**Hand-over note after the visit to the neuro-rehabilitation clinics**

They want a gait rehabilitation robot arm. It carries a padded seat shaped like a horse's back and moves the rider as a walking horse would, to train trunk and pelvis in patients who can't get to a stable. We expect to sell ten a year.

**What it must do**
- Carry riders up to 150 kg, eight hours a day.
- Replay recorded horses, free in every direction and tilt. Their liveliest one: 0.9 strides a second, 100 mm of sway from side to side, 50 mm of rise and fall twice a stride, and an 8° lean to each side.
- For boarding from a hoist, bring the seat at least 0.8 m to one side of the machine's centre line, with the sitting surface no higher than 850 mm.
- Take 500 N where the rider holds on, 500 N from a rider falling back (in the middle or out to one side), and 1,000 N from a therapist stepping on the platform.
- Show the settings and take commands in front of the rider. Rider and therapist must each be able to stop it, and no single fault may defeat a stop.

**Where it goes**
- Floor area 3.7 × 1.5 m. Ceiling 2.5 m, for riding and boarding.
- No more than 2,000 kg. The concrete slab takes M20 anchors.
- 400 V three-phase, from a control cabinet that stands apart and plugs in.
- Therapists stand right beside it. Everything within reach is wiped with disinfectant daily. No loose cables, and no open joints near the rider.

**Money**
- Works cost about 90,000 euros without the cabinet. Tooling has to pay for itself within the first ten machines.

## Design

**1. What a stride asks of the arm**

The rider weighs 150 × 9.81 = 1,470 N. A rise and fall of 50 mm at 1.8 Hz gives 0.025 × (2π × 1.8)² = 3.2 m/s², so the load swings by a third. Speeds are low: an 8° lean at 0.9 Hz peaks at 45°/s. Torque sizes this arm, not speed.

**2. Six axes, with the rider in the middle plane**

Three positions and three tilts need six driven axes. Four could keep the seat straight as it sways, but not lean it as well.

The shoulder stands 330 mm ahead of the turret axis and 690 mm up. The link is 1,150 mm long and the forearm 1,200 mm. In the home pose the link rises at 63° and the forearm falls at 56°. That puts the seat's low point at 845 mm and the rider 2.0 m from the turret axis.

The link runs beside the forearm, with its inner face 205 mm off the middle plane, so the forearm can fold past it. A fork round the forearm would need a second cheek and bearing at both joints. A central link would push the seat to one side.

**3. Holding the rider at full reach**

With link and forearm level, the rider sits 1.15 + 1.20 + 0.52 = 2.87 m from the shoulder and asks 4.2 kN m. With the estimated masses of saddle, wrist, forearm and link, the total is about 10.9 kN m. The shoulder drive is rated at 36 N m × 236 × 0.8 = 6.8 kN m.

- A larger drive alone would need 1.6 times the rating, and a larger motor, reducer and brake with it.
- I add a hydropneumatic cylinder from the turret's tail to the link. It pulls 20 kN on a 0.22 m lever with the link level, which is 4.4 kN m. The drive keeps 6.5 kN m.

**4. The other five drives**

- **Turret, 3,100 N m.** Rider and saddle: 180 kg × 2.0² = 720 kg m², at 0.8 rad/s² = 580 N m. The rest is for the arm.
- **Elbow, 4,900 N m.** Forearm level: rider 2,530, saddle about 540, wrist about 980. That leaves 850 N m for the forearm itself.
- **Forearm roll, 1,149 N m.** Worst with the seat out sideways: rider 1,470 × 0.52 = 765, plus about 190 for the saddle.
- **Wrist bend, 1,600 N m.** The same 955 N m, or 1,270 with the stride's third on top.
- **Flange roll, 600 N m.** A rider 0.2 m off centre asks 294 N m.

All six reducers are cycloidal, with main bearings that carry the next link. Only the wrist's bend axis has a further joint bearing, on its far side. Three motor sizes cover six axes, and each motor has a brake that holds without power.

**5. Wrist motors behind the elbow**

Three 8 kg motors at the wrist would add 24 × 9.81 × 1.2 = 283 N m at the elbow, a third of what is left there, and bulk at the rider's back. Behind the elbow they act as a counterweight. The price is three concentric shafts, belts and bevel gears.

**6. A wrist beside a person**

The head sits in a closed ball 296 mm across. Only the path of the wrist's neck is open, and its gaps are 8 mm and 3 mm. A flared hood covers the forearm's end.

**7. Cables inside the covers**

Six motor cables and a data cable rise through the turret reducer's 90 mm bore. Five cables go on along the link, in loops of about five cable diameters' radius at the elbow. Axes 4 and 6 turn ±350°, too far for a loop in so little room, so slip rings carry 24 V and signals across them.

**8. Saddle, handle and back support**

A 100 × 6 mm steel tube carries two ribs and a 3 mm aluminium seat sheet under moulded foam. The rider bends it at its weld to the flange adapter by 1,470 × 0.232 = 341 N m, or 9 MPa.

The console on the saddle's nose holds the display, twelve buttons, two stop buttons and the handle. Two rubber edges under the saddle and two sensors on the deck also stop the arm. Each stop runs through two channels.

The backrest's 8 mm plate stands on four posts on the forearm. With 500 N at a wing's outer corner, 300 mm from the nearest post, a 150 mm strip of it, less the post's 9 mm hole, sees about 100 MPa.

**9. A platform anchored against tipping**

The arm can reach 3.2 m to a side where the floor plate extends only 0.6 m. So the plate is anchored by eight M20. Their pull in a hard stop at full reach has still to be worked out, and the slab checked for it. The plate is 20 mm thick and weighs about 545 kg; 30 mm would add 270 kg and leave almost nothing of the mass limit. The plinth's halves pull off sideways with the arm standing, which frees the rear four anchors and the base screws. The front four anchors lie under the mat.

**10. Ten machines must pay for the tooling**

Injection moulds for covers this large would never pay back. I form them from ABS sheet on simple moulds. This asks for 3° of draft, open backs and seams between the shells. Intricate small covers are printed in PA12 and need no tool.

**Making**
- Base, turret, link arm, elbow housing and wrist case: sand-cast iron, milled at the joints. Forearm tube: sand-cast aluminium A356. Draft and cores shape them.
- Cover brackets, plinth posts, plates and cheeks: laser-cut, then bent, drilled or milled where needed.
- Wrist shafts: C45, with tight fits only at short seats. Long shafts have splined or pinned ends.
- Mats, backrest and saddle pad: moulded foam with a sprayed polyurethane skin that shuts the pores.
- Bought: motors, reducers, balancer, belts, pulleys, bevel gears, bearings, slip rings, sensors, buttons.

**Assembly and service**
1. Anchor the floor plate; pin and bolt the base.
2. Fit the turret reducer, deck, plinth and mats, then the turret with its motor.
3. Add the shoulder reducer and motor, the link arm with its inner covers, and the balancer.
4. Build the wrist on the bench. Join it to the elbow housing, then fit pulleys, belts, rear motors and the head.
5. Put on the forearm's right and rear covers, which ring the elbow, and hang it on the link. Lay the cables and set the first five axes with a gauge pin.
6. Close the outer covers; fit backrest and tool flange, set the sixth axis with the wrist's cover off, then fit saddle and console.
7. For service, the outer shells come off and the shells that ring a joint stay on.

**Check against the brief**
- **150 kg rider:** turret and wrist drives hold it by calculation. At full reach the shoulder needs 6.5 of 6.8 kN m even with the balancer, and the elbow has 850 N m left for the forearm, both on estimated masses. So neither is shown until the masses are known; if the drives fall short, the reach must be cut. If the balancer loses gas, the arm could sink with the rider. A pressure switch would need a lead to the swinging cylinder, so the controller watches the shoulder motor's torque instead, first with the seat empty and then all through the ride. In the home pose a loss adds 14,000 × 0.18 / 236 = 11 N m, and the ride stops. Until then the drive's peak of 2.5 × 6.8 = 17 kN m holds the arm; after that the shoulder's brake does, with 60 N m for the 10,900 / 236 = 46 N m asked. Five changes are still open: the wrist's shield, the hold when the mains fail, the buffered stops, the motor belts' overload, and the way of two leads under the saddle. None of them is in the model below yet; all must be in before release. The structure is to be load-tested.
- **Stride:** met on speed and peak torque. Lean needs 45°/s of 138, the shoulder about 14 of 50 and at most 6.5 + 10.9 / 3 = 10.1 kN m of 17.
- **Eight hours a day:** not shown; motor heat and the life of reducers, belts and moving cables have to be worked out, then tested.
- **Boarding:** met, 743 mm high of 850 allowed, and 1.04 m aside of 0.8 asked.
- **Floor area:** met, 3.29 × 1.29 m of 3.7 × 1.5, from the mat's front to the turret's tail. The seat swings out beyond it for boarding.
- **Ceiling:** met, 2.19 m of 2.5 at the highest point used. The axes could go higher, so range limits must hold.
- **Mass:** met by estimate, about 1,700 kg of 2,000; to be weighed.
- **Handle and backrest, 500 N:** neck and plate hold by calculation. The 40 × 4 mm neck sees 500 × 0.34 = 170 N m, or 46 MPa of 235, and the plate 100 of at least 130; the whole load path is to be tested. **Deck, 1,000 N:** to be tested.
- **Controls in front of the rider:** met.
- **Stops:** rider and therapist can each reach one, on either side of the console. Missed at the brakes; two channels as far as there, to be tested. Each axis has one brake, whose failure could drop the seat, so each drive holds on until that brake is seen to bear the load. If the mains fail, no drive can hold on: whether a second brake or a reserve of power then holds the seat has still to be worked out.
- **400 V, separate cabinet:** met. **M20 anchors:** their holes are drawn, but the anchors are not yet shown to hold.
- **Disinfectant:** skin, ABS, printed PA12, paint and rubber to be tested.
- **No loose cables:** missed in one place. Two short leads to the rubber edges show under the saddle. They must run up inside the seat's flank; their way past rail and foam has still to be worked out. About 45 mm of the saddle's own cable would show behind it, so a 49 mm spout on the printed collar ring hides it. The arm's other cables lie inside.
- **Closed joints:** missed at the wrist, where up to about 66 mm stays open between hood and ball, above and below. At 100° of bend the collar would come within about 7 mm of the hood and could trap a finger, so the range of axis 5 ends at 90°, which leaves 154 − 118 = 36 mm. That is room for a finger, but not for a hand. A shield on the wrist case must fill the opening; what bend that leaves has to be worked out.
- **Cost:** not costed, nor is the payback of patterns and moulds over ten machines; both need quotes. Formed and printed covers, shared motor sizes and the balancer serve it.

**Trade-offs and open points**
- No axis has a hard stop; two-channel range limits and brakes end the travel. Shoulder and elbow need buffered stops just beyond the angles used, sized for a fall with the rider aboard. They must come off for the gauge pin, which sets the shoulder with the link upright and the elbow with the arm straight.
- The flange pinion's cross pin has only 15 mm free behind its hub and needs a forked hand press.
- Press fits of diamond pins, splined hubs and some bearing rings need checking on the first machine, as does the play at the saddle adapter's spigot.
- Belt ratings are catalogue values. A single torn one would tip the rider, so two narrower ones run side by side on the same pulleys, and either is meant to hold the rider alone. On one pulley of each drive a rim between them keeps a torn belt off the other. The second pulley has no rims, so that the belts slide on; whether a torn one can run under its neighbour there is to be tested. At rated torque a motor belt pulls 8 / 0.028 = 286 N, of about 500 that 6 mm bears; the wrist belt pulls 412 N, of about 1,040 that 9.5 mm bears. These ratings go by width and are still to be checked. One motor belt alone wouldn't bear the drives' peak of 710 N, and a torn one doesn't show from outside, so both are looked at in every service. That leaves a hazard open: the controller must cap these drives at 500 / 286 = 1.7 times their rating, or the belts must be wider.

design.py (build123d, millimetres) builds the pieces and their assembly, and ends with product, the parts list, where each made piece names the folder of its shop programs. Part 1 of 6:

FILE: design.py
"""A six-axis arm that moves a horseback seat for hippotherapy."""

import functools
import math
from bisect import bisect
from collections import namedtuple
from itertools import accumulate

from build123d import *


# ---------------------------------------------------------------- axes and pose
SHOULDER_AHEAD, SHOULDER_HIGH = 330, 690
LINK_LENGTH, FOREARM_LENGTH, FOREARM_DROP, FLANGE_REACH = 1150, 1200, 55, 268
LINK_RISE, FOREARM_FALL = 63, 56  # degrees from the level, as it stands
LINK_LIMITS, ELBOW_LIMITS = (0, 142), (-120, 148)  # link from the level; elbow from straight
RIDER_KG, RIDER_AT = 150, 520  # ahead of axis 5
TURRET_LIMIT, ROLL_LIMIT, BEND_LIMIT = 185, 350, 90  # the bare wrist bends 120; at 100 its collar would come within 7 of the hood, and at 90 a finger has room


def tan(degrees):
    return math.tan(math.radians(degrees))


def polar(radius, degrees):
    return radius * math.cos(math.radians(degrees)), radius * math.sin(math.radians(degrees))


def spread(count, first=0):
    return tuple(first + k * 360 / count for k in range(count))


def side_frame(origin, rise):
    """A link's frame: X along it, rising by that angle from straight ahead; Z to the robot's right."""
    return Plane(origin, x_dir=(-math.cos(math.radians(rise)), 0, math.sin(math.radians(rise))), z_dir=(0, 1, 0)).location


TURRET = side_frame((0, 0, 0), 0)
SHOULDER = side_frame((-SHOULDER_AHEAD, 0, SHOULDER_HIGH), 0)
LINK = side_frame(SHOULDER.position, LINK_RISE)
ELBOW = side_frame((LINK * Pos(LINK_LENGTH, 0)).position, -FOREARM_FALL)
WRIST = ELBOW * Pos(FOREARM_LENGTH, -FOREARM_DROP)
HEAD = side_frame(WRIST.position, 0)
UPRIGHT = Plane((0, 0, 0), x_dir=(0, 0, 1), z_dir=(0, 1, 0)).location  # X up, Y to the rear
ALONG_X = Plane.YZ.location  # turns a round piece's axis onto its link's X
FLIP = Rot(X=180)
UP, DOWN, AHEAD, BACK = (0, 0, 1), (0, 0, -1), (1, 0, 0), (-1, 0, 0)
ROLL = Pos(0, -FOREARM_DROP) * ALONG_X  # axis 4 in the elbow's frame

# ---------------------------------------------------------------- outer shapes
# Rows: x along the body, y0 to y1 across, z0 to z1 high, fullness (above, below), height of the widest line.
WALL, SEAM = 3, 0.5  # formed covers; half the gap between two of them
RUN_ON = 30  # an open end runs on so far, and is trimmed
DRAFT, BLEND = 3, 10

HUB_R, ELBOW_R = 305, 255  # the covers' drums at shoulder and elbow
TURRET_SEAM, HUB_SEAM, ELBOW_SEAM, LINK_SEAM = 30, 35, 166, 240  # the link's seam is one plane
TURRET_RIM, TURRET_RING_R, RECESS_WALL, RECESS_R, RECESS_RAMP = 370, 285, 157, HUB_R + 9, 50
TURRET_LEVELS = [  # height, tail, left, right, fullness
    (420, 365, -322, 340, (2.3, 2.5)), (480, 450, -352, 376, (2.6, 3.0)), (570, 535, -382, 408, (2.8, 3.1)), (690, 580, -396, 428, (2.9, 3.1)),
    (790, 572, -386, 428, (3.0, 3.1)), (880, 522, -342, 400, (3.0, 3.1)), (945, 435, -255, 322, (2.9, 3.0)), (980, 330, -135, 195, (2.7, 2.7))]
TURRET_ROWS = [
    (TURRET_RIM - RUN_ON, -TURRET_RING_R + 25, TURRET_RING_R - 25, -TURRET_RING_R + 20, TURRET_RING_R - 20, (2, 2), TURRET_SEAM),
    (TURRET_RIM, -TURRET_RING_R - 25, TURRET_RING_R + 5, -TURRET_RING_R - 3, TURRET_RING_R + 8, (2, 2), TURRET_SEAM),
    (392, -400, 322, -303, 315, (2.1, 2.2), TURRET_SEAM),
    *((z, -SHOULDER_AHEAD - math.sqrt(HUB_R**2 - (z - SHOULDER_HIGH) ** 2), tail, left, right, n, TURRET_SEAM) for z, tail, left, right, n in TURRET_LEVELS),
    (989, -385, 265, -45, 105, (2.5, 2.5), TURRET_SEAM), (994, -330, 205, 22, 38, (2.2, 2.2), TURRET_SEAM)]
LINK_ROWS = [(*r, LINK_SEAM) for r in (
    (-308, -22, 22, 224, 258, (2.4, 2.4)), (-301, -56, 56, 140, 305, (2.4, 3)), (-292, -88, 88, 20, 340, (2.4, 4)), (-264, -153, 153, -60, 385, (2.4, 5)), (-216, -216, 216, -80, 420, (2.5, 5)),
    (-129, -276, 276, -90, 460, (2.5, 5)), (0, -HUB_R, HUB_R, -90, 492, (2.6, 5)), (150, -295, 278, -45, 514, (2.6, 4)), (330, -245, 222, 50, 526, (2.6, 3.2)),
    (520, -205, 186, 150, 522, (2.6, 3.2)), (700, -180, 170, 176, 500, (2.6, 3.6)), (850, -188, 186, 172, 470, (2.6, 4)), (1000, -232, 230, 135, 431, (2.6, 5)),
    (LINK_LENGTH, -ELBOW_R, ELBOW_R, 115, 392, (2.6, 6)), (1258, -231, 231, 115, 360, (2.6, 6)), (1330, -181, 181, 120, 330, (2.5, 6)),
    (1371, -128, 128, 126, 306, (2.4, 5.5)), (1397, -70, 70, 150, 281, (2.4, 4)), (1406, -22, 22, 226, 254, (2.4, 2.4)))]
LINK_CROSS_SEAM = 870
FOREARM_REAR, FOREARM_CROSS_SEAM, FOREARM_END = -275, 20, 960
FOREARM_ROWS = [(*r, 0) for r in (
    (FOREARM_REAR - RUN_ON, -245, 178, -168, 146, (4, 2.4)), (-150, -276, 256, -184, 150, (5, 2.5)), (0, -286, 288, -192, 152, (5, 2.6)),
    (170, -258, 258, -192, 152, (4.5, 2.6)), (380, -218, 176, -182, 150, (3.2, 2.6)), (650, -198, 122, -160, 143, (2.5, 2.4)),
    (FOREARM_END + RUN_ON, -186, 76, -131, 131, (2, 2)))]
ELBOW_COLLAR_R, MOTOR_COLLAR_R, MOTOR_COLLAR_END = 243, 112, -222
REAR_CAP_ROWS = [(*r, 0) for r in (
    (FOREARM_REAR + RUN_ON, -251, 207, -172, 146, (3.7, 2.3)), (FOREARM_REAR, -247, 190, -167, 143, (3.5, 2.3)), (-462, -222, 84, -138, 124, (2.2, 2.1)),
    (-480, -213, 66, -128, 114, (2.2, 2.1)), (-488, -196, 46, -110, 96, (2.2, 2.1)))]
SIDE_CAP_R, SIDE_CAP_TIP_R, SIDE_CAP_FOOT, SIDE_CAP_END, SIDE_CAP_CROWN = 176, 128, -135, -392, 22
BALL_R, BALL_HALF, BALL_CROWN, COLLAR_R, COLLAR_END = 148, 138, 56, 118, 200
HOOD_ROOT_R, HOOD_RIM_R, HOOD_END = 126, 152, 1046
BACKREST_ROWS = [(*r, 0) for r in (
    (392, 105, 165, -135, 135, 3), (402, 78, 192, -178, 178, 3.5), (430, 58, 216, -214, 214, 4), (480, 46, 228, -240, 240, 4.5), (700, 20, 214, -298, 298, 4.5),
    (930, -6, 180, -358, 358, 4.5), (985, -2, 166, -356, 356, 4.3), (1015, 16, 146, -332, 332, 4), (1028, 45, 116, -290, 290, 3.5))]
SADDLE_WIDEST, SADDLE_HEM, SADDLE_EDGE = -120, -195, 18
SADDLE_ROWS = [(x, -half, half, -420, top, (n, 3), SADDLE_WIDEST) for x, half, top, n in (
    (215, 212, 185, 1.9), (290, 221, 191, 1.9), (410, 232, 163, 2.1), (520, 240, 156, 2.1), (625, 246, 166, 2.0), (730, 250, 196, 1.9), (840, 250, 237, 1.8), (1060, 230, 295, 1.8))]
SADDLE_SIDE = [(232, 330, 0), (250, 60, 400), (322, SADDLE_HEM, 75), (820, SADDLE_HEM, 90), (1036, -2, 40), (776, 330, 0)]  # x, height, corner radius
SADDLE_BOW_R, SADDLE_BOW_TOP, SADDLE_FLANK, SADDLE_KNEE, SADDLE_KNEE_R = 122, 122, 192, -45, 60  # the sheet under the foam
NOSE_AT, NOSE_SLOPE = (974, 50), 52
NOSE = Plane((*NOSE_AT, 0), x_dir=(math.cos(math.radians(NOSE_SLOPE)), -math.sin(math.radians(NOSE_SLOPE)), 0), z_dir=(math.sin(math.radians(NOSE_SLOPE)), math.cos(math.radians(NOSE_SLOPE)), 0)).location
BELLY_TILT = 10
BELLY = Plane((1012, -4, 0), x_dir=(-math.cos(math.radians(BELLY_TILT)), -math.sin(math.radians(BELLY_TILT)), 0), z_dir=(math.sin(math.radians(BELLY_TILT)), -math.cos(math.radians(BELLY_TILT)), 0)).location
BELLY_SIDE, BELLY_HALF, BELLY_EDGE = [(-24, -90), (2, 38), (228, 168), (716, 78), (732, -90)], 186, 44  # along, deep
BELLY_BADGE, BELLY_HOLES = (110, 110, 1.5), (40, 160, 8)  # on its front slope, a round recess (along, across it, deep) and a hole at each corner (along, out, size)

DECK, DECK_HALF, DECK_REAR, DECK_CORNER, DECK_EDGE = 350, 522, 490, 420, 16
SKIRT_FOOT, SKIRT_LEAN, SKIRT_REAR_LEAN, SKIRT_NOSE_R, PLINTH_WALL = 21, 16, 4, 30, 4
RING_R, RING_TOP = 300, 366
BOW_CENTRE, BOW_LEAN, BOW_TOP = 2200, 30, -1016  # the plinth's front is an arc about this x
PAD_TOP, PAD_THICK, PAD_HALF, PAD_CORNER, PAD_LEAN, PAD_MITRE, PAD_TRIM, PAD_EDGE = 372, 95, 566, 45, 14, 40, 12, 4
MAT_FRONT, MAT_HALF, MAT_HIGH, MAT_CORNER, MAT_LEAN, MAT_SWEEP_R, MAT_TRIM = -2710, 645, 122, 210, 6, 150, 16
CONSOLE_BACK, CONSOLE_FACE, CONSOLE_TILT, CONSOLE_FACET, CONSOLE_FACET_AT = 58, 129, 11, 40, 132
CONSOLE_PLAN = [(-208, 56, 30), (-62, 174, 60), (88, 182, 45), (102, 0, 900)]  # along, across, corner radius
CONSOLE_WINDOW = [(-176, 40, 12), (-66, 104, 8)]
CONSOLE_NOTCH, CONSOLE_LIP, CONSOLE_SLOT = (93, 50, 62, 84), 109, (95, 82, 14, 6)  # in its front: floor, half width, from, to; across, up, long, wide

# ---------------------------------------------------------------- shop sizes
PITCH = {3: 0.5, 4: 0.7, 5: 0.8, 6: 1, 8: 1.25, 10: 1.5, 12: 1.75, 16: 2, 20: 2.5}
CLEAR = {3: 3.4, 4: 4.5, 5: 5.5, 6: 6.6, 8: 9, 10: 11, 12: 13.5, 16: 17.5, 20: 22}
HEAD_D = {3: 5.5, 4: 7, 5: 8.5, 6: 10, 8: 13, 10: 16, 12: 18, 16: 24, 20: 30}
CAST_DRAFT, STOCK, LEAD_IN, DRILL_POINT = 1.5, 3, 0.8, 118

# ---------------------------------------------------------------- drives
# A reducer's output face is its z = 0; its flange lies between -front and -back. Its own angular-contact pair carries the link.
Reducer = namedtuple("Reducer", "flange spigot output length front back case_circle case_angles case_m circle angles m dowel pilot ratio rated kg")
TURRET_GEAR = Reducer(480, 420, 384, 145, 55, 95, 450, spread(12, 15), 16, 334, (36, 52, 128, 144, 160, 204, 222, 240, 258, 276, 294, 312), 16, 0, 110, 210, 3100, 110)
SHOULDER_GEAR = Reducer(395, 340, 300, 160, 70, 120, 368, spread(16, 11.25), 12, 240, spread(12, 15), 16, 0, 100, 236, 7000, 102)
ELBOW_GEAR = Reducer(325, 280, 245, 135, 55, 95, 302, spread(12, 15), 12, 190, spread(8, 22.5), 16, 0, 80, 250, 4900, 57)
ROLL_GEAR = Reducer(236, 196, 170, 85, 55, 73, 216, spread(8, 22.5), 10, 134, spread(8, 22.5), 10, 0, 70, 141, 1200, 19)
BEND_GEAR = Reducer(238, 198, 170, 100, 25, 45, 219, spread(16, 11.25), 8, 146, spread(12, 15), 10, 0, 60, 101, 1600, 22)
FLANGE_GEAR = Reducer(176, 136, 120, 54, 36, 50, 158, spread(8, 22.5), 8, 70, spread(6), 10, 30, 40, 51, 600, 7)
PILOT_HIGH, SPIGOT_LONG, DOWEL_D, DOWEL_LONG, BASE_DOWEL_D = 5, 12, 10, 20, 12
# An output's pilot centres the link, and a diamond pin clocks it: its narrow lands let the distance between the two be 0.2 off.
# Its head is wider than its shank, so it lies trapped between the link's face and the floor of the hole that it enters.
DIAMOND_HOLE, DIAMOND_D, DIAMOND_LAND, DIAMOND_WIDE, DIAMOND_HEAD, DIAMOND_ROOM, DIAMOND_SHANK, DIAMOND_TIGHT = 12, 11.92, 2, 8, 8, 0.2, 12, 0.02
TIE_D = 6.6  # holes for cable ties, which also hold the castings down on the table
Motor = namedtuple("Motor", "side length pilot circle m shaft shaft_long torque rpm amps kg")  # rated values
LARGE_MOTOR = Motor(190, 290, 180, 215, 12, 38, 80, 36, 2000, 15, 35)
MIDDLE_MOTOR = Motor(150, 285, 130, 165, 10, 32, 58, 26, 2000, 11, 23)
SMALL_MOTOR = Motor(100, 210, 95, 115, 8, 19, 78, 8, 3000, 5.5, 8)  # flange IEC 72 FF115
MOTOR_FLANGE, MOTOR_PILOT, O_RING_GROOVE, SOCKET_D, GEAR_YIELD = 14, 3, 1.6, 20, 0.8
# A reducer's input gear: a sleeve on the driving shaft, or a shaft with a keyed stub (d, from, to). seals: where it leaves the grease.
Input = namedtuple("Input", "outside bore start end out stub seals", defaults=(0, None, ()))
INPUTS = {TURRET_GEAR: Input(48, 32, -30, 54, 160, seals=(("output", -5),)), SHOULDER_GEAR: Input(58, 38, -240, -60, seals=(("case", -160),)), ELBOW_GEAR: Input(50, 32, -295, -60, seals=(("case", -135),)),
          ROLL_GEAR: Input(52, 39.4, -95, -25, seals=(("case", -85), ("output", -33))), BEND_GEAR: Input(30, 0, -92, 6, stub=(25, 6, 27), seals=(("output", 0),)),
          FLANGE_GEAR: Input(20, 0, -58, -15, stub=(15, -72, -58), seals=(("case", -54),))}
CASE_SET_BACK, SEAL, INPUT_SEAL, RACE_SEAT, HARNESS_BORE = 6, 4, 5, 3, 90
KEYED_TIGHT, SLIDING, K5, RELIEF, LIP = 0.012, 0.04, 0.01, 0.04, 0.3  # fits; K5: what a shaft has over its bearing's bore; RELIEF: what it lacks between its seats
# Ball bearings have clearance C3, 11 um at the least, of which the k5 shaft takes 8. Their housings are K7, drawn at the nominal size, or N7 in aluminium.
# A floating outer ring slides in a G7 seat, with room to its shoulder.
N7, G7, FLOAT = 0.01, 0.02, 0.5
GEAR_TIP, GEAR_LEAD = 2, 1  # lead-ins of the input gears that come with their motors: the tip, and the bore's mouth
# A screw through each of these gears draws it onto the keyed shaft, whose end has a centre thread DIN 332-DS M12.
GEAR_SLIP, CENTRE_M, CENTRE_DEEP, GEAR_SCREWS = 0.02, 12, 28, {TURRET_GEAR: 40, SHOULDER_GEAR: 120, ELBOW_GEAR: 200}
# On axes 5 and 6 a bevel gear slides onto the input's keyed stub, and a screw on a large washer, ISO 7093, holds it against the shoulder.
STUB_ENDS = {BEND_GEAR: (10, 20, (30, 10.5, 2.5)), FLANGE_GEAR: (6, 16, (18, 6.4, 1.6))}  # the screw's size and length; the washer's outside, bore and thickness
KEYS = {15: (5, 2), 19: (6, 2.5), 25: (8, 3), 32: (10, 3), 38: (10, 3)}  # DIN 6885-1: shaft, and its key's width and height over it
Spline = namedtuple("Spline", "module teeth")  # involute, on the ends of the hollow shafts
ROLL_SPLINE, BEND_SPLINE, SPLINE_ANGLE, SPLINE_PLAY = Spline(0.8, 47), Spline(0.6, 39), 25, 0.04
# From a shaft's end: the teeth, a rounded neck under their roots for the hob to run out in, and a ground land that centres the hub.
# The drives' peaks stress a neck to 25 MPa, and press on the teeth with 10.
SPLINE_LONG, HOB_ROOM, HUB_LAND, LAND_OVER, NECK_UNDER, NECK_ROUND = 12, 12, 8, 0.2, 0.1, 2
HUB_LONG = SPLINE_LONG + HOB_ROOM + HUB_LAND
CIRCLIP_GROOVE, CIRCLIP_THICK = 11.52, 1  # DIN 471 for a shaft of 12
PLUG_M, PLUG_LONG = 10, 8  # grease plugs
GAUGE_D, GAUGE_DEEP = 6, 8  # each axis has a reamed hole in both of its links: the mastering gauge drops into the pair at the angle that sets its encoder

# floor, base and turret
FLOOR_THICK, FLOOR_FRONT, FLOOR_REAR, FLOOR_HALF, FLOOR_CORNER = 20, -2540, 440, 600, 460
FLOOR_ANCHORS = [(x, s * y) for x, y in ((-2400, 500), (-1500, 500), (-700, 480), (250, 400)) for s in (1, -1)]
# The base's seat is faced after welding, flat within 0.1. Its M20 are tightened to 150 kN, and their 27 of thread in S355 bear 290.
MOUNT_TOP, MOUNT_SIDE, MOUNT_THICK, MOUNT_HOLE = 48, 750, 30, 480
MOUNT_TIES = [polar(420, a) for a in spread(4, 45)]  # holes through both plates, which hold them down for it
BASE_R, BASE_FOOT, BASE_CIRCLE, BASE_ANGLES, BASE_DOWELS = 360, 81, 650, spread(8, 22.5), (90, 270)
TURRET_FACE, TURRET_FOOT_R, TURRET_SEAT, TURRET_MOTOR_OUT, TURRET_MOTOR_FACE = 330, 205, 362, 160, 392
TURRET_GEAR_AT = Plane((0, TURRET_FACE, 0), x_dir=(1, 0, 0), z_dir=(0, 1, 0)).location
TURRET_MOTOR_AT = TURRET_GEAR_AT * Pos(0, TURRET_MOTOR_OUT, TURRET_MOTOR_FACE - TURRET_FACE) * FLIP
LINK_FACE = 205  # the link's inner face, from the middle plane
SHOULDER_GEAR_AT = Pos(SHOULDER_AHEAD, SHOULDER_HIGH, LINK_FACE)
CHEEK_R, CHEEK_BACK, CHEEK_FLOOR, WEB = 205, -45, -10, (-32, 26)  # the motor's screw holes end blind in the cheek's floor
SHOULDER_MOTOR_AT = Pos(SHOULDER_AHEAD, SHOULDER_HIGH, CHEEK_BACK)
TURRET_WEB = [(58, 360, 0), (200, 340, 0), (420, 510, 60), (330, 690, 0), (232, 528, 0)]
# The tail bridges the harness bore and leans on the web, so that the balancer's pull stays in one frame; it stresses the tail to 100 MPa at most.
TURRET_TAIL = [(-70, 360, 0), (-198, 340, 0), (-475, 540, 150), (-550, 690, 120), (-528, 828, 25), (-400, 812, 25), (-358, 630, 30), (170, 456, 0), (170, 430, 0), (-70, 430, 20)]
SIDE_PLATE_AT, SIDE_PLATE_SCREWS = 27, ((-425, 765), (-30, 485))  # a bracket's screw holds it too
SIDE_PLATE = [(165, 985, 0), (-230, 985, 0), (-350, 965, 0), (-445, 800, 20), (-445, 745, 10), (-370, 735, 20), (-340, 660, 20), (-165, 498, 10), (-20, 465, 10), (165, 465, 0)]
TAIL_FACE, TAIL_BACK = -2, 26
ANCHOR, ANCHOR_R, ANCHOR_TOP, ANCHOR_TIGHT = (-400, SHOULDER_HIGH), 42, 46, 0.06
BALANCER_Z, BALANCER_EYE, BALANCER_PIN_D, BALANCER_PULL = -22, 25, 35, 20000  # its pull, in N, with the link level
CRANK = polar(245, 83)  # the balancer's pin on the link
# Six M16 press the pin's foot on with 150 MPa, and the balancer's 4.5 kN m lifts it by 67.
CRANK_D, CRANK_TAPER, CRANK_PILOT, CRANK_CIRCLE, CRANK_M, CRANK_SEAT = 96, (52, 84, 138), (32, 12), 68, 16, 280
EYE_R, EYE_WIDE, EYE_BALL_D, PIN_HEAD_D = 37, 21, 47, 44  # round a spherical plain bearing GE 35
# The piston draws oil into a nitrogen accumulator: 0.4 l into 1.15 l, so the pull rises from 13 kN at 104 bar to 20 kN at 159 bar.
BARREL, BARREL_R, PISTON_D, ROD_D, ROD_LONG, ACCUMULATOR_R, ACCUMULATOR_OUT = (64, 441), 36, 50, 30, 408, 40, 78
TURRET_TIES = ((300, 455), (170, 430), (-190, 400), (-340, 530), (-470, 785), (115, 405), (240, 410), (215, 485), (-135, 392))
BOX_AT, BOX_SCREWS = Pos(-250, 480, TAIL_BACK + 4) * Rot(Z=133), 50

# link arm
LINK_PARTING, LINK_WALL, LINK_SEAT = 212, 22, 240
LINK_HUBS = ((0, 172, 370), (LINK_LENGTH, 146, 300))  # place, radius, height
LINK_BEAM = [(60, 150, 0), (520, 118, 900), (880, 112, 900), (LINK_LENGTH - 50, 128, 0)]
LINK_WINDOWS, LINK_EARTH = (330, 600, 870), Pos(420, 10, LINK_PARTING) * FLIP
# Power and signals have cables of their own, each screened. On the arm: one for each motor's phases, earth and brake; one for four encoders and the saddle's 8 ways.
BASE_DATA_D, ARM_SIGNAL_D, SADDLE_CABLE_D = 14, 12, 7
MOTOR_CABLES, CABLE_PITCH = (12, 14, 12, 9, 9, 9), 14  # from the sockets to the turret they lie in two rows of three
ARM_CABLES, ARM_PITCH = (ARM_SIGNAL_D, *(MOTOR_CABLES[axis - 1] for axis in (4, 3, 5, 6))), 11.5  # along the link they lie side by side
ELBOW_LEGS = (((241, 205), (186, 98)), ((236, 195), (191, 108)), ((227, 205), (172, 98)), ((222, 195), (177, 108)), ((215, 205), (169, 116)))  # each one's loop: radius and z on the link, and on the forearm
Clip = namedtuple("Clip", "loops thick wide m")  # loops: each cable, and how far from the screw it lies
HARNESS_CLIP, SADDLE_CLIP = Clip([(d, 21 + k * ARM_PITCH) for k, d in enumerate(ARM_CABLES)], 1.5, 16, 8), Clip(((SADDLE_CABLE_D, 10),), 1, 10, 4)
LINK_STATIONS, HUB_STATION, LINK_CLIPS = (150, 330, 560, 790, 940), 55, (3, 5, 7)  # the covers' brackets: along the link, and the angle at the elbow; the harness's clips lie under three of their screws

# elbow and forearm
DRUM_R, DRUM_FLOOR, DRUM_WALL, ELBOW_REAR, ELBOW_FRONT = 167, -100, 22, -170, 400
ELBOW_TIES = ((279, 90), (29, 198), (-92, -183))
ELBOW_GEAR_AT = Pos(Z=LINK_FACE)
ELBOW_MOTOR_AT = Pos(Z=DRUM_FLOOR)
TUBE_R, TUBE_WALL, TUBE_FLANGE_R, TUBE_FLANGE, TUBE_CIRCLE, TUBE_ANGLES, TUBE_DOWELS = 70, 12, 100, 24, 172, spread(6, 30), (0, 180)
ROLL_FACE = 965
ROLL_GEAR_AT = ROLL * Pos(Z=ROLL_FACE)
TUBE_END = ROLL_FACE - ROLL_GEAR.back
MOTOR_PLATE_AT, MOTOR_PLATE_THICK, MOTOR_PLATE_R, MOTOR_OUT, PULLEY_HOLE, PILOT_ROOM = -252, 12, 137, 80, 80.5, 0.5
MOTOR_ANGLES, POST_ANGLES, POST_OUT, STAY_OUT, CABLE_OUT, POST_SPIGOT = spread(3), spread(3, 60), 100, 70, 124, (12, 5)
Shaft = namedtuple("Shaft", "d bore spline steady steadies")  # steadies: where its bearings stand between its ends, against whirling and the pull of its belt
SHAFTS = {"roll": Shaft(40, 32, ROLL_SPLINE, None, ()), "bend": Shaft(25, 18, BEND_SPLINE, "6705", (450,)), "flange": Shaft(12, 0, None, "6701", (-60, 600, 1136))}  # concentric
Hub = namedtuple("Hub", "runs_in holds seat")  # a splined pulley: the bearing on its hub, the one in its back, and where its shaft begins
HUBS = {"roll": Hub("6910", "6807", 25), "bend": Hub("6807", "6001", 9)}
# Belts of 8 mm pitch, polyurethane with carbon cords. They run in pairs, so that one holds the rider if the other tears; on one pulley of each drive a rim in the gap parts them.
# At the drives' peaks a pair of motor belts pulls 710 N of the 1000 that it bears, and the wrist's pair 1030 of 2080.
Belt = namedtuple("Belt", "wide each pulley rim")  # the belt width that its pulleys are sold for, that of each belt of the pair, and those of the pulleys and their rims
MOTOR_BELT, WRIST_BELT, BELT_GAP, MIDDLE_RIM, BELT_PITCH, BELT_BACK, CORD_OVER = Belt(12, 6, 18, 1.5), Belt(21, 9.5, 24, 1), 2, 1, 8, 2.5, 0.8
MOTOR_TEETH, SHAFT_TEETH, WRIST_TEETH, GROOVE_R, GROOVE_DEEP = 22, 28, 28, 2.6, 3.5
PULLEY_STEP, PULLEY_FIRST = 20, -172
BELT_TAKE_UP, ROLLER_D, ROLLER_OUT = 2, 76, 51  # each motor slides so far each way in its plate; an eccentric roller bends the wrist's belt in
ROLLER_TEETH, ROLLER_HUB_D, ROLLER_GAP = 1, 24, 2  # the roller takes up so many teeth of its belt; its hub holds its shell off the cheek
BELT_RATIO, PULLEY_SCREW = SHAFT_TEETH / MOTOR_TEETH, 11.5
SET_SCREW, BACKLASH = 6, 0.12

# wrist
CASE_R, CASE_HALF, CASE_WALL, LID_THICK, NECK_HALF, NECK_WIDE, CASE_FLANGE_R, CASE_FLANGE = 130, 55, 17, 12, 34, 50, 84, 22
CASE_END = ROLL_FACE - FOREARM_LENGTH
LID_CIRCLE, LID_SPIGOT, LID_RING, LID_GROOVE, CASE_FLOOR = 243, 228, 224, 2.65, 12
BEND_GEAR_AT = Pos(Z=CASE_HALF) * FLIP
CHEEK_IN, CHEEK_THICK, CHEEK_RING_R, IDLE_RING_R, CHEEK_ARM = 60, 20, 122, 70, 63
BLOCK_REAR, BLOCK_SHOULDER, BLOCK_FRONT, BLOCK_BORE, CROSS_SHAFT_AT = 133, 186, 200, 85, 160
CHEEK_SCREWS, CHEEK_M, CHEEK_DOWEL_OUT, CHEEK_DOWEL_D, CHEEK_DOWEL_ZONE = [(x, s * 49) for x in (146, 174) for s in (1, -1)], 12, 28, 12, 0.02
FLANGE_GEAR_AT = ALONG_X * Pos(Z=BLOCK_FRONT + FLANGE_GEAR.back)
Bevel = namedtuple("Bevel", "module teeth mate face bore hub hub_long")
BEND_PINION, BEND_WHEEL = Bevel(3, 20, 40, 16, 24.8, 42, 22), Bevel(3, 40, 20, 16, 25, 50, 19)
FLANGE_PINION, FLANGE_WHEEL = Bevel(1.5, 20, 40, 9, 12, 23, 13), Bevel(1.5, 40, 20, 9, 15, 30, 21)
MITRE, KEYED_MITRE = Bevel(2, 20, 20, 8, 15, 29, 15), Bevel(2, 20, 20, 8, 15, 29, 12)
CROSS_PINS, PULLEY_PINS = {FLANGE_PINION: (4, 22), FLANGE_WHEEL: (5, 28), MITRE: (5, 28)}, {12: (4, 50), 15: (5, 50)}  # the other bevel gears are keyed or splined
NEAR_BEARING, FAR_BEARING, BEND_GAUGE, CASE_BOSS = -100, 108, (CASE_R - 7, 0), 94  # the shafts' bearings in the wrist case, and the bosses round them
# A cartridge reaches in from the far wall, and holds a bearing right behind the pinion of axis 6: the rated 595 N at its teeth move it 0.03.
CARTRIDGE_D, CARTRIDGE_BORE, CARTRIDGE_SEAT, CARTRIDGE_END, CARTRIDGE_FLANGE, CARTRIDGE_CIRCLE, CARTRIDGE_GROOVE = 38, 24, 118, 124, 60, 50, 100
SHIM, SHAFT_COLLAR_D, PULLEY_NOSE_D = 0.5, 17, 20  # a shim sets each gear's depth of mesh; a collar and the pulley's nose hold each short shaft between them
IDLER_END, LID_HUB_END, LID_FACE, WRIST_PULLEY_AT = -13, -78, -36.5, -106
NECK_SEAL, SHAFT_SEAL, CROSS_SEAL, COLLAR_SEAL, FAR_CAP, BLOCK_CAP = (25, 40, 7), (12, 18, 3), (15, 26, 7), (SHAFT_COLLAR_D, 26, 7), (28, 4), (BLOCK_BORE, 10)  # lip seals and caps shut the two gear rooms
SLEEVE_NOSE, SLEEVE_BORE = 12, 32
DRUM_SHUT, DRUM_LIP_R, DRUM_SLIT, DRUM_WIPER = 54, 124, 8, 3  # the wrist covers shut the drum so many degrees each way; gaps to the wrist case, too narrow for a finger
HOOD_INLET, RING_INLET, SPINE_INLET, GROMMET_D = 112, 110, 350, 20  # where the saddle's cable passes
# It passes under the turning cover in a groove of the wrist lid, beneath a flush guard whose bent end leads it into the dome.
GUARD_END, GUARD_SCREWS_AT, GUARD_LEG, GUARD_TOP, GUARD_BEND_R, GUARD_WIDE, GUARD_THICK, CABLE_GROOVE = -162, -120, -94, -90, 20, 30, 2, 8
CHEEK_CLIP_AT, WRIST_LEG, HEAD_LEG = (112, 54), (90, -114), (84, -166)  # the legs of its loop: radius and z
SLIP_RING_R, SLIP_RING_LONG, SLIP_SLEEVE_R, PANCAKE_R, PANCAKE = 116, 14, 89, 113.5, (-26, -15, -5)  # slip rings round the outputs of axes 4 and 6
# They slide on their seats, and screws hold each half. Axis 4: a driver ties the rotor's lug to the wrist case. Axis 6: two arms on the stator, and the rotor on the tool flange.
RING_PLAY, RING_LUG_R, RING_LUG_THICK, DRIVER_HOLES, DRIVER_PITCH, DRIVER_THICK = 0.1, 99, 8, (77, 94), 14, 2
ARM_ANGLES, ARM_WIDE, ARM_THICK, ROTOR_CIRCLE, ROTOR_ANGLES, ROTOR_SINK = spread(2, 45), 14, 4, 150, spread(3, 60), 5
HOOD_CIRCLE, HOOD_ANGLES, BALL_SCREW_AT, BALL_SCREW_ANGLES = 187, spread(4, 45), 193, (30, 150)
# tool flange: ISO 9409-1-160-6-M12
TOOL_D, TOOL_CIRCLE, TOOL_PILOT, TOOL_ANGLES, TOOL_DOWEL = 200, 160, 100, spread(6, 30), 0

# cover brackets: a foot on a pad of the casting, and a leg that lies across the seam
BRACKET_THICK, BRACKET_WIDE, BRACKET_HIGH, BRACKET_TAIL, BRACKET_SEAM, BRACKET_PITCH = 5, 24, 56, 11, 35, 22
LONG_REACH, SHORT_REACH, CUSHION, LUG_TOP = 125, 38, 10, 10
TURRET_DISTRIBUTOR, ELBOW_DISTRIBUTOR = Pos(*TURRET_TIES[1], WEB[0]) * FLIP, Pos(*ELBOW_TIES[1], LUG_TOP)
# Laps are glued under one cover, and take the screws at the next one's rim. Each screw: where along the forearm, and at what angle from its top.
LAP_SCREWS = {"Seam lap": ((6, 13), (6, 24)), "Cap lap right": ((-288, 36),), "Cap lap left": ((-288, -46),), "Top lap": ((-235, -3),)}
LAP_REACH, LAP_HALF, LAP_DEEP, LAP_PILOT = (-9, 38), 11, 12, 3.4

# plinth posts and fittings
POST_PLACES, POST_WIDE, POST_THICK, POST_FOOT, POST_TOP = (-930, -400, -30), 50, 5, 530, 450
DECK_BOARD_THICK, DECK_BOARD_INSET, DECK_BOARD_HOLE_R, SENSOR_SLOT = 15, 18, 275, 28  # it lies under the whole deck and bears whoever steps on it
SKIRT_SCREWS, BOARD_BOLT, BOARD_SINK, POST_BOLT = (45, 178, 311), 480, 3.5, 552
DECK_SCREWS, DECK_SCREW_OUT = (-800, 370), 13  # a pair astride the seam
SENSOR_AT, SENSOR_TURN, SENSOR_HOOD = (-398, 400), 35, (80, 140, 48)
SOCKET_WIDE, SOCKET_FOOT, SOCKET_TOP, POWER_HIGH, SOCKET_PITCH, DATA_HIGH = 120, 388, 420, 56, 38, 290
BOX, BOX_BOARD, BOX_WALL, BOX_INLETS, DISTRIBUTOR = (140, 84, 46), (116, 60), 2.5, (-30, 30), (110, 60, 50)
DISTRIBUTOR_SEAT, ANCHOR_POCKET = 10.5, (60, 50)  # the pockets under the mat take the floor anchors' nuts

# parts that a nut holds in a panel
PanelPart = namedtuple("PanelPart", "thread deep front")
PANEL_THREAD, PANEL_NUT = 11, 3.5
BUTTON = PanelPart(16, 22, ((9.5, 0), (9.5, 1), (8, 2.2), (6.5, 2.2), (6.5, 1.2), (0, 1.2)))
STOP_BUTTON = PanelPart(22, 34, ((14, 0), (14, 4), (11, 4), (11, 9), (15, 10), (15, 22, 3), (0, 23)))
NOSE_PLUG = PanelPart(22, 14, ((16, 0), (16, 1.5), (13.5, 3.5), (9, 3.5), (9, 1), (5, 1), (5, 3, 1), (0, 3)))
SENSOR = PanelPart(18, 17, ((27, 0), (27, 6, 2), (17, 8), (17, 12), (15, 12), (15, 26), (17, 26), (17, 32, 3), (0, 32)))
# Each motor has an M23 socket, keyed so that only its own plug fits. The barrels stand clear of the skirt, for the plugs' coupling rings.
POWER_SOCKET = PanelPart(25, 26, ((15, 0), (15, 3), (11.5, 3), (11.5, 24), (9.5, 24), (9.5, 6), (0, 6)))
DATA_SOCKET = PanelPart(30, 32, ((18.5, 0), (18.5, 3), (16, 3), (16, 26), (13.5, 26), (13.5, 6), (0, 6)))

# saddle frame
ADAPTER_THICK, SPINE_D, SPINE_WALL, RIBS, RIB_THICK, RIB_TONGUE, NECK_D, NECK_WALL = 20, 100, 6, (400, 690), 10, 60, 40, 4
SEAT_SPAN, SEAT_THICK, BOW_END, NOSE_THICK = (325, 800), 3, 870, 6
# what the saddle shows
NOSE_PLAN, NOSE_PLUG_AT = [(-186, 26, 20), (-62, 136, 70), (52, 160, 16)], -143
STALK_HIGH, STALK_D, STALK_FOOT_D, STALK_BORE, STALK_CIRCLES = 46, 56, 78, 28, (63, 42)
STALK_ANGLES, CLAMP_ANGLES, CLAMP_THICK, TRAY_BOTTOM = (0, 110, 250), spread(3, 60), 6, 40
EDGE_SPAN, EDGE_DEEP, EDGE_OUT, RING_SPAN, COLLAR_RING_R = (470, 765), 35, 202, (202, 266), 119
EDGE_RAIL, RAIL_PITCH = (25, 20, 4), 120  # an angle on the seat's flank backs each safety edge over its whole width
RING_SPOUT = 299  # the collar ring's spout hides the saddle's cable up to here
DISPLAY, DISPLAY_AT, DISPLAY_FLOOR, BEZEL_OVER, BEZEL_THICK, DISPLAY_WELL = (100, 168, 6), 8, 108, 3, 1.5, [(-80, 104, 4), (72, 104, 6)]
BUTTON_SPOTS, STOP_SPOT = [(t + shift, s) for t in (-10, 16, 42) for shift, s in ((7, 17), (0, 41))], (-41, 26)
TRAY, TRAY_BOARD, TRAY_BOARD_AT, CONSOLE_SCREWS = (-64, 90, 128), (56, 150), 54, [(t, s * 116) for t in (-52, 76) for s in (1, -1)]
BOARD_THICK, BOARD_INSET, PILOT_D = 1.6, 4, 2.3
# The backrest's plate reaches into both wings. It stands on four posts, which pass through the covers to two pedestals on the forearm tube
BACKREST_TILT, BACK_PLATE, BACK_THICK = 9, [(-190, 190, 40), (285, 300, 40)], 8  # along, across, corner radius
BACKREST_AT = Plane((660, 131, 0), x_dir=(*polar(1, -BACKREST_TILT), 0), z_dir=(*polar(1, 90 - BACKREST_TILT), 0)).location
PEDESTALS, PEDESTAL_THICK, PEDESTAL_HALF, PEDESTAL_STEM = ((-120, 26), (120, 50)), 32, 56, 22  # each one's place, and the depth of its head; a driver passes under the upper one
BACK_POST_D, BACK_POST_LONG, BACK_POST_OUT = 24, 80, 40


# ---------------------------------------------------------------- sculpted bodies
def section(x, y0, y1, z0, z1, n, mid, slope, side):
    """The outline across X at x. n: 2 an ellipse, 6 nearly square. Both halves lean in from mid by slope, the draft; side keeps one of them."""
    y, half, edges = (y0 + y1) / 2, (y1 - y0) / 2, []
    for high, power in zip((z1 - mid, z0 - mid), n):
        lean = min(slope * abs(high), 0.6 * half)
        turns = [k * math.pi / 400 for k in range(401)]
        rise = [abs(math.sin(t)) ** (2 / power) if 0 < k < 400 else 0 for k, t in enumerate(turns)]
        fine = [Vector(x, y + (half - lean * r) * math.copysign(abs(math.cos(t)) ** (2 / power), math.cos(t)), mid + high * r) for t, r in zip(turns, rise)]
        run = [0, *accumulate((b - a).length for a, b in zip(fine, fine[1:]))]
        spots = [(bisect(run, s := run[-1] * k / 16) - 1, s) for k in range(1, 16)]
        points = [fine[0], *(fine[i] + (fine[i + 1] - fine[i]) * ((s - run[i]) / (run[i + 1] - run[i])) for i, s in spots), fine[-1]]
        ways = [Vector(0, -lean, way * high).normalized() * (run[-1] / 16) for way in (1, -1)]
        edges.append(Edge.make_spline(points, ways, parameters=list(range(17)), scale=False))
    return Wire([edges[side < 0], Edge.make_line((x, y0, mid), (x, y1, mid))] if side else edges)


def even(rows, count=48):
    """Rows at even steps, on curves that pass through the given ones and never overshoot them."""
    flat = [(*r[:5], *(r[5] if isinstance(r[5], tuple) else (r[5], r[5])), r[6]) for r in rows]
    steps = [math.hypot(b[0] - a[0], max(abs(v - u) for u, v in zip(a[1:5], b[1:5]))) for a, b in zip(flat, flat[1:])]
    rates = [[(v - u) / h for u, v in zip(a, b)] for a, b, h in zip(flat, flat[1:], steps)]
    slopes = [rates[0], *([2 * p * q / (p + q) if p * q > 0 else 0 for p, q in zip(a, b)] for a, b in zip(rates, rates[1:])), rates[-1]]
    out = []
    for i in range(count):
        s, k = i * sum(steps) / (count - 1), 0
        while k < len(steps) - 1 and s > steps[k]:
            s, k = s - steps[k], k + 1
        t, h = s / steps[k], steps[k]
        r = [(1 + 2 * t) * (1 - t) ** 2 * a + t * (1 - t) ** 2 * h * p + t * t * (3 - 2 * t) * b + t * t * (t - 1) * h * q for a, b, p, q in zip(flat[k], flat[k + 1], slopes[k], slopes[k + 1])]
        out.append((*r[:5], (r[5], r[6]), r[7]))
    return out


@functools.cache
def lofted(rows, side, draft):
    return Solid.make_loft([section(*r, math.tan(math.radians(draft)), side) for r in even(rows)])


def body(rows, side=0, draft=DRAFT):
    """A smooth solid along X through the rows; side 1 or -1 gives what lies above or below the widest line."""
    return lofted(tuple(rows), side, draft)


def under(skin, along, wall, x=None):
    """Points across a face, one wall under it."""
    points = [skin.position_at(i / 32, along) - skin.normal_at(i / 32, along) * wall for i in range(33)]
    return points if x is None else [Vector(x, p.Y, p.Z) for p in points]


@functools.cache
def lined(rows, side, shut, draft):
    skins = [f for f in body(rows, side, draft).faces() if f.geom_type == GeomType.BSPLINE and f.bounding_box().size.Z > 1]
    inward, floor, rings, count = math.copysign(1, rows[-1][0] - rows[0][0]), rows[0][6] - side * 7, [], max(56, 4 * len(rows))
    ends = {0: rows[0][0] + inward * (WALL if shut[0] else -1), 1: rows[-1][0] - inward * (WALL if shut[1] else -1)}
    for along in (t - 0.11 * math.sin(2 * math.pi * t) * (0 < t < 1) for t in (j / count for j in range(count + 1))):  # closer toward the ends
        halves = [under(skin, along, WALL, ends.get(along)) for skin in sorted(skins, key=lambda f: -f.area)[: 1 if side else 2]]
        if side:
            ring = halves[0]
            ring[0].Z = ring[-1].Z = rows[0][6] - side * SEAM
            corners = [ring[-1], Vector(ring[-1].X, ring[-1].Y, floor), Vector(ring[0].X, ring[0].Y, floor), ring[0]]
            rings.append(Wire([Edge.make_spline(ring, parameters=list(range(33))), *(Edge.make_line(a, b) for a, b in zip(corners, corners[1:]))]))
        else:
            halves[1] = sorted((halves[1], halves[1][::-1]), key=lambda h: (h[0] - halves[0][-1]).length)[0]
            rings.append(Wire([Edge.make_spline(halves[0] + halves[1][1:-1], periodic=True, parameters=list(range(65)))]))
    return Solid.make_loft(rings)


def room(rows, side, shut=(True, True), draft=DRAFT):
    """The inside of a body or of its half, one wall under its skin. It runs past the widest line, and past an end that isn't shut."""
    return lined(tuple(rows), side, shut, draft)


def between(x=(-3000, 3000), y=(-3000, 3000), z=(-3000, 3000)):
    """The block to which a piece is trimmed."""
    (x0, x1), (y0, y1), (z0, z1) = sorted(x), sorted(y), sorted(z)
    return Solid.make_box(x1 - x0, y1 - y0, z1 - z0, Plane((x0, y0, z0)))


# ---------------------------------------------------------------- plain shapes and machined features
def outline(corners):
    """A flat face through corners (x, y, radius)."""
    turn = sum(a[0] * b[1] - a[1] * b[0] for a, b in zip(corners, [*corners[1:], corners[0]]))
    face = Face(Wire.make_polygon([c[:2] for c in corners[:: 1 if turn > 0 else -1]]))
    for x, y, radius in (c for c in corners if len(c) > 2 and c[2]):
        face = face.fillet_2d(radius, [face.vertices().sort_by_distance((x, y, 0))[0]])
    return face


def both_sides(corners):
    """Corners of one side, then their mirror images."""
    return [*corners, *((x, -y, r) for x, y, r in reversed(corners) if y)]


def turned(profile):
    """A round body about Z through corners (radius, z)."""
    return Solid.revolve(Plane.XZ * outline(profile), 360, Axis.Z)


def disc(d, z0, z1):
    return Solid.make_cylinder(d / 2, abs(z1 - z0), Plane((0, 0, min(z0, z1))))


def tube(outer, inner, z0, z1):
    return turned([(inner / 2, z0), (outer / 2, z0), (outer / 2, z1), (inner / 2, z1)])


def drafted(corners, z0, z1, parting=0, draft=CAST_DRAFT):
    """A cast wall with that outline at the parting, leaning in toward z0 and z1."""
    halves = [Solid.extrude_taper(outline(corners), (0, 0, abs(z - parting)), draft) if z != parting else None for z in (z1, z0)]
    halves = [h for h in (halves[0], halves[1] and halves[1].mirror(Plane.XY)) if h]
    return Pos(Z=parting) * (halves[0] + halves[1] if halves[1:] else halves[0])


def boss(radius, z0, z1, parting=0, draft=CAST_DRAFT):
    """A round cast boss, widest at the parting."""
    ends = [(radius - abs(z - parting) * tan(draft), z) for z in (z0, z1)]
    return turned([(0, z0), ends[0], *([(radius, parting)] if min(z0, z1) < parting < max(z0, z1) else []), ends[1], (0, z1)])


def square(x0, x1, y0, y1, radius=0):
    return [(x0, y0, radius), (x1, y0, radius), (x1, y1, radius), (x0, y1, radius)]


def within(frame, places):
    return [frame * at for at in places]


def facing(origin, way):
    return Plane(origin, z_dir=way).location


def slot(length, width):
    with BuildSketch() as shape:
        SlotOverall(length, width)
    return shape.face()


def circle_of(frame, diameter, angles, z=0, flip=False):
    """Places on a bolt circle."""
    return [frame * Pos(*polar(diameter / 2, a), z) * (FLIP if flip else Pos()) for a in angles]


# A cut stands on its face, with Z pointing out of it. before: the hole that is there already; above: how much stands over the face.
Cut = namedtuple("Cut", "kind at d depth before above", defaults=(0, 0, 0))


def faced(at, d, before=0, above=12):
    return [Cut("face", at, d, 0, before, above)]


def back_faced(at, d, inner):
    """The back of a flange, cut by a disc cutter from the flange's front side."""
    return [Cut("back", at, d, 8, inner)]


def seats(places, d, above):
    return [Cut("seat", at, d, above=above) for at in places]


def bored(at, d, depth, before=0):
    return [Cut("bore", at, d, depth, before)]


def grooved(at, wide, depth, length):
    """A milled groove with a round end at its place, which runs out along X."""
    return [Cut("groove", at, wide, depth, length)]


def drilled(places, d, depth):
    return [Cut("drill", at, d, depth) for at in places]


def sunk(places, d, depth):
    """Counterbores, by a flat-bottomed drill."""
    return [Cut("sink", at, d, depth) for at in places]


def tapped(places, m, depth):
    return [Cut("tap", at, m, depth) for at in places]


def reamed(places, d, depth):
    return [Cut("ream", at, d, depth) for at in places]


def gauge_hole(origin, way):
    return reamed([facing(origin, way)], GAUGE_D, GAUGE_DEEP)


def pilot_drill(cut):
    """Diameter and full depth of the drill that goes first."""
    if cut.kind == "tap":
        return round(cut.d - PITCH[cut.d] + 0.04, 1), cut.depth + 2 * PITCH[cut.d]
    return (round(cut.d - (0.2 if cut.d < 13 else 0.5), 1), cut.depth + 0.6) if cut.kind == "ream" else (cut.d, cut.depth)


def cut_shape(cut):
    r, (first, deep) = cut.d / 2, pilot_drill(cut)
    if cut.kind in ("face", "seat"):
        return cut.at * disc(cut.d, 0, cut.above)
    if cut.kind == "flat":
        return cut.at * between((-cut.depth - 1, 0), (-r, r), (0, cut.above + 1))
    if cut.kind == "groove":
        return cut.at * (disc(cut.d, -cut.depth, 0.5) + between((0, cut.before), (-r, r), (-cut.depth, 0.5)))
    if cut.kind == "back":
        return cut.at * tube(cut.d, cut.before, -cut.depth, 0)
    if cut.kind == "bore":
        return cut.at * turned([(0, -cut.depth), (r, -cut.depth), (r, -LEAD_IN), (r + LEAD_IN + 0.5, 0.5), (0, 0.5)])
    if cut.d > 25 or cut.kind in ("sink", "plain tap"):
        return cut.at * disc(cut.d, -cut.depth, 0.5)
    step = [(first / 2, -cut.depth), (r, -cut.depth)] if first < cut.d else []
    return cut.at * turned([(0, -deep - first / 2 / tan(DRILL_POINT / 2)), (first / 2, -deep), *step, (r, 0.5), (0, 0.5)])


def machine(cuts):
    """Takes the cuts off the part that is being built: faces first, then seats and bores, then holes."""
    for kinds in (("face", "flat", "back"), ("seat",), ("bore", "groove"), ("sink",), ("drill", "tap", "plain tap", "ream")):
        if shapes := [cut_shape(c) for c in cuts if c.kind in kinds]:
            add(shapes, mode=Mode.SUBTRACT)


def threads_of(cuts):
    return [{"male": False, "d": c.d, "pitch": PITCH[c.d], "from": list(c.at.position), "to": list((c.at * Pos(Z=-c.depth)).position)} for c in cuts if c.kind.endswith("tap")]


def surface(shape, start, way):
    """Where a ray from inside last leaves a body, and the normal there."""
    return max(shape.find_intersection_points(Axis(start, way)), key=lambda hit: (hit[0] - Vector(start)).dot(Vector(way)))

# ---------------------------------------------------------------- covers: each is its outside less its inside, trimmed
def hub_recess(more):
    """What the link's cover sweeps out of the turret's."""
    r, ramp, wall = RECESS_R + more, RECESS_RAMP, RECESS_WALL + more
    (x0, z0), (x1, z1), low = polar(r, ramp - 90), polar(r, -50), -math.sqrt(r**2 - wall**2)
    with BuildPart() as recess:
        with BuildSketch(Plane((SHOULDER_HIGH, -SHOULDER_AHEAD, 0))):
            with BuildLine():
                ThreePointArc((z0, x0), (z1, x1), (low, wall))
                Polyline((low, wall), (-500, wall), (-500, -500), (z0 + 700, -500), (z0 + 700, x0 + 700 / tan(ramp)), (z0, x0))
            make_face()
            fillet(vertices().sort_by_distance((low, wall, 0))[0], 50 - more)
        extrude(amount=500, dir=(0, 0, 1), taper=-DRAFT)
    return recess.part


def blended(shape, radius):
    """Rounds the edges along which a lofted skin meets a plain wall."""
    skin = max(shape.faces(), key=lambda f: f.area * (f.geom_type == GeomType.BSPLINE))
    walls = [f for f in shape.faces() if f.geom_type == GeomType.CONE or f.geom_type == GeomType.PLANE and 0.01 < abs(f.normal_at().Z) < 0.1]
    return shape.fillet(radius, [e for f in walls for e in f.edges() if e in skin.edges()])


def plinth_plan(z, less):
    rise, front = DECK - z, BOW_CENTRE - BOW_TOP + (DECK - z) * tan(BOW_LEAN) - less / math.cos(math.radians(BOW_LEAN))
    half, rear = DECK_HALF + rise * tan(SKIRT_LEAN) - less / math.cos(math.radians(SKIRT_LEAN)), DECK_REAR + rise * tan(SKIRT_REAR_LEAN) - less
    with BuildSketch() as plan:
        with Locations((rear, 0)):
            Rectangle(3000, 2 * half, align=(Align.MAX, Align.CENTER))
        with Locations((BOW_CENTRE, 0)):
            Circle(front, mode=Mode.INTERSECT)
        fillet(plan.vertices().group_by(Axis.X)[-1], DECK_CORNER + rise * tan(SKIRT_LEAN) - less)
        fillet(plan.vertices().group_by(Axis.X)[0], SKIRT_NOSE_R - less)
    return Pos(Z=z) * plan.face()


@functools.cache
def plinth_body(less):
    with BuildPart() as plinth:
        loft([plinth_plan(z, less) for z in (SKIRT_FOOT - 10 - less, DECK - less)], ruled=True)
        fillet(plinth.faces().sort_by(Axis.Z)[-1].edges(), DECK_EDGE - less)
        add(turned([(0, DECK - 20), (RING_R - less + 2, DECK - 20), (RING_R - less - 2, RING_TOP + 10 + less), (0, RING_TOP + 10 + less)]))
        fillet(edges().filter_by(lambda e: e.is_closed and abs(e.center().Z - DECK + less) < 0.1), BLEND + less)
    return plinth.part


def belly_slope(along, out=0):
    """A place on the belly's front slope; Z points out of it."""
    start, end = (Vector(x, 0, z) for x, z in BELLY_SIDE[1:3])
    way = (end - start).normalized()
    return Plane(start + way * along + Vector(0, out, 0), x_dir=way, z_dir=(-way.Z, 0, way.X)).location


@functools.cache
def belly_body(less):
    with BuildPart() as belly:
        with BuildSketch(Plane.XZ):
            add(outline([(*c, r) for c, r in zip(BELLY_SIDE, (0, 60, 200, 60, 0))]))
            if less:
                offset(amount=-less)
        extrude(amount=BELLY_HALF + 20, both=True)
        for side in (1, -1):
            split(bisect_by=Plane((0, side * (BELLY_HALF - less), 0), z_dir=(0, side, tan(DRAFT))), keep=Keep.BOTTOM)
        fillet([e for e in edges() if e.bounding_box().max.Z > 0 and e.bounding_box().size.Y < 50], BELLY_EDGE - less)
        along, across, deep = BELLY_BADGE
        floor = across / 2 - deep + less * tan(22.5)
        add(belly_slope(along) * Pos(Z=-less) * turned([(0, -deep), (floor, -deep), (floor + 2 * deep, deep), (0, deep)]), mode=Mode.SUBTRACT)
    return belly.part


def elbow_collar(less, radius, start, end):
    return Rot(Z=180) * turned([(0, start), (radius - less + abs(end - start) * tan(3), start), (radius - less, end), (0, end)])


@functools.cache
def forearm_half(side, radius, end):
    """Its outside and inside, with a collar of that radius."""
    outside = body(FOREARM_ROWS, side) + elbow_collar(0, radius, side * 60, end + side * 8)
    inside = room(FOREARM_ROWS, side, (False, False)) + elbow_collar(WALL, radius, side * 50, end + side * 12)
    return blended(outside, BLEND), blended(inside, BLEND + WALL)


@functools.cache
def cover(name):
    """A formed cover's outside, its inside, and the block that it is trimmed to."""
    if name.startswith("Plinth"):
        side = 1 if name.endswith("right") else -1
        return plinth_body(0), plinth_body(PLINTH_WALL), between(y=(side * SEAM, side * 3000), z=(SKIRT_FOOT, RING_TOP))
    if name == "Turret cover left":
        return body(TURRET_ROWS, -1), room(TURRET_ROWS, -1, (False, True)), between(x=(TURRET_RIM, 3000), z=(-3000, TURRET_SEAM - SEAM))
    if name == "Turret cover right":
        return blended(body(TURRET_ROWS, 1) - hub_recess(0), BLEND + WALL), blended(room(TURRET_ROWS, 1, (False, True)) - hub_recess(WALL), BLEND), between(x=(TURRET_RIM, 3000), z=(TURRET_SEAM + SEAM, 3000))
    if name == "Link cover outer":
        return body(LINK_ROWS, 1), room(LINK_ROWS, 1), between(z=(LINK_SEAM + SEAM, 3000))
    if name == "Link cover inner":
        return body(LINK_ROWS, -1), room(LINK_ROWS, -1), between(x=(-3000, LINK_CROSS_SEAM - SEAM), z=(HUB_SEAM, LINK_SEAM - SEAM))
    if name == "Link cover ring":
        return body(LINK_ROWS, -1), room(LINK_ROWS, -1), between(x=(LINK_CROSS_SEAM + SEAM, 3000), z=(ELBOW_SEAM, LINK_SEAM - SEAM))
    if name in ("Forearm cover right", "Forearm cover rear"):  # the cross seam parts the collar, so that both come off the elbow
        span = (FOREARM_REAR, FOREARM_CROSS_SEAM - SEAM) if name.endswith("rear") else (FOREARM_CROSS_SEAM + SEAM, FOREARM_END)
        return *forearm_half(1, ELBOW_COLLAR_R, ELBOW_SEAM - 4), between(x=span, z=(SEAM, ELBOW_SEAM - 4))
    if name == "Forearm cover left":
        return *forearm_half(-1, MOTOR_COLLAR_R, MOTOR_COLLAR_END), between(x=(FOREARM_REAR, FOREARM_END), z=(-SEAM, MOTOR_COLLAR_END))
    if name == "Belly":
        return belly_body(0), belly_body(WALL), between(z=(SEAM, 3000))
    return body(REAR_CAP_ROWS, draft=0), room(REAR_CAP_ROWS, 0, (False, True), 0), between(x=(-3000, FOREARM_REAR - 2))


@functools.cache
def shell(name):
    outside, inside, trim = cover(name)
    return ((outside & trim) - inside).solid()


def ball_body(less):
    with BuildPart() as ball:
        with BuildSketch(Plane.XZ):
            with BuildLine():
                Polyline((0, BALL_HALF + BALL_CROWN - less), (0, -BALL_HALF), (BALL_R - less, -BALL_HALF), (BALL_R - less, BALL_HALF - less / 3))
                TangentArc((0, BALL_HALF + BALL_CROWN - less), (BALL_R - less, BALL_HALF - less / 3), tangent=(1, 0))
            make_face()
            fillet(vertices().group_by(Axis.X)[-1].sort_by(Axis.Y)[-1], 14 - less)
        revolve(axis=Axis.Z)
        with BuildSketch(Plane.YZ):
            Circle(COLLAR_R - less)
        extrude(amount=COLLAR_END + less)
        fillet(edges().filter_by(GeomType.BSPLINE), BLEND + less)
    return ball.part


@functools.cache
def saddle_body():
    with BuildPart() as saddle:
        add(body(SADDLE_ROWS, draft=0).rotate(Axis.X, -90))
        extrude(outline(SADDLE_SIDE), 400, both=True, mode=Mode.INTERSECT)
    edges = [e for f in saddle.faces() if f.geom_type != GeomType.BSPLINE for e in f.edges() if e.geom_type != GeomType.LINE]
    return saddle.part.fillet(SADDLE_EDGE, edges)


def fall_mat_profile():
    """Mat and plinth pad in section along the middle, as (radius about the bow's centre, height)."""
    lean = math.radians(BOW_LEAN)
    back = lambda z: BOW_CENTRE - BOW_TOP + (DECK - z) * tan(BOW_LEAN)
    front = lambda z: back(z) + PAD_THICK / math.cos(lean)
    return outline([(back(PAD_TOP), PAD_TOP, PAD_EDGE), (front(PAD_TOP), PAD_TOP, 0), (front(MAT_HIGH), MAT_HIGH, MAT_SWEEP_R / 2), (5200, MAT_HIGH, 0), (5200, 0, 0), (back(0), 0, MAT_SWEEP_R + 80)]), front, back


def fall_mat_body(upper):
    profile, front, back = fall_mat_profile()
    mitre = outline([(front(150) + 200, 150 + 200 * tan(PAD_MITRE - 20), 0), (front(150) - 400, 150 - 400 * tan(PAD_MITRE - 20), 0), (3000, 600, 0), (front(150) + 200, 600, 0)])
    cut = (profile & mitre if upper else profile - mitre).face()
    return Pos(BOW_CENTRE) * Rot(Z=160) * Solid.revolve(Plane.XZ * cut, 40, Axis.Z)


def mat_plan(less):
    return Solid.extrude_taper(Pos(Z=-1) * outline(both_sides([(MAT_FRONT + less, MAT_HALF - less, MAT_CORNER - less), (0, MAT_HALF - less, 0)])), (0, 0, 250), MAT_LEAN)


def pad_front(less):
    corners = both_sides([(PAD_TOP + 0.5 - less, PAD_HALF - less, PAD_CORNER - less), (0, PAD_HALF - less + PAD_TOP * tan(PAD_LEAN), 0)])
    return Solid.extrude(Plane((0, 0, 0), x_dir=(0, 0, 1), z_dir=(-1, 0, 0)) * outline(corners), (-1500, 0, 0))
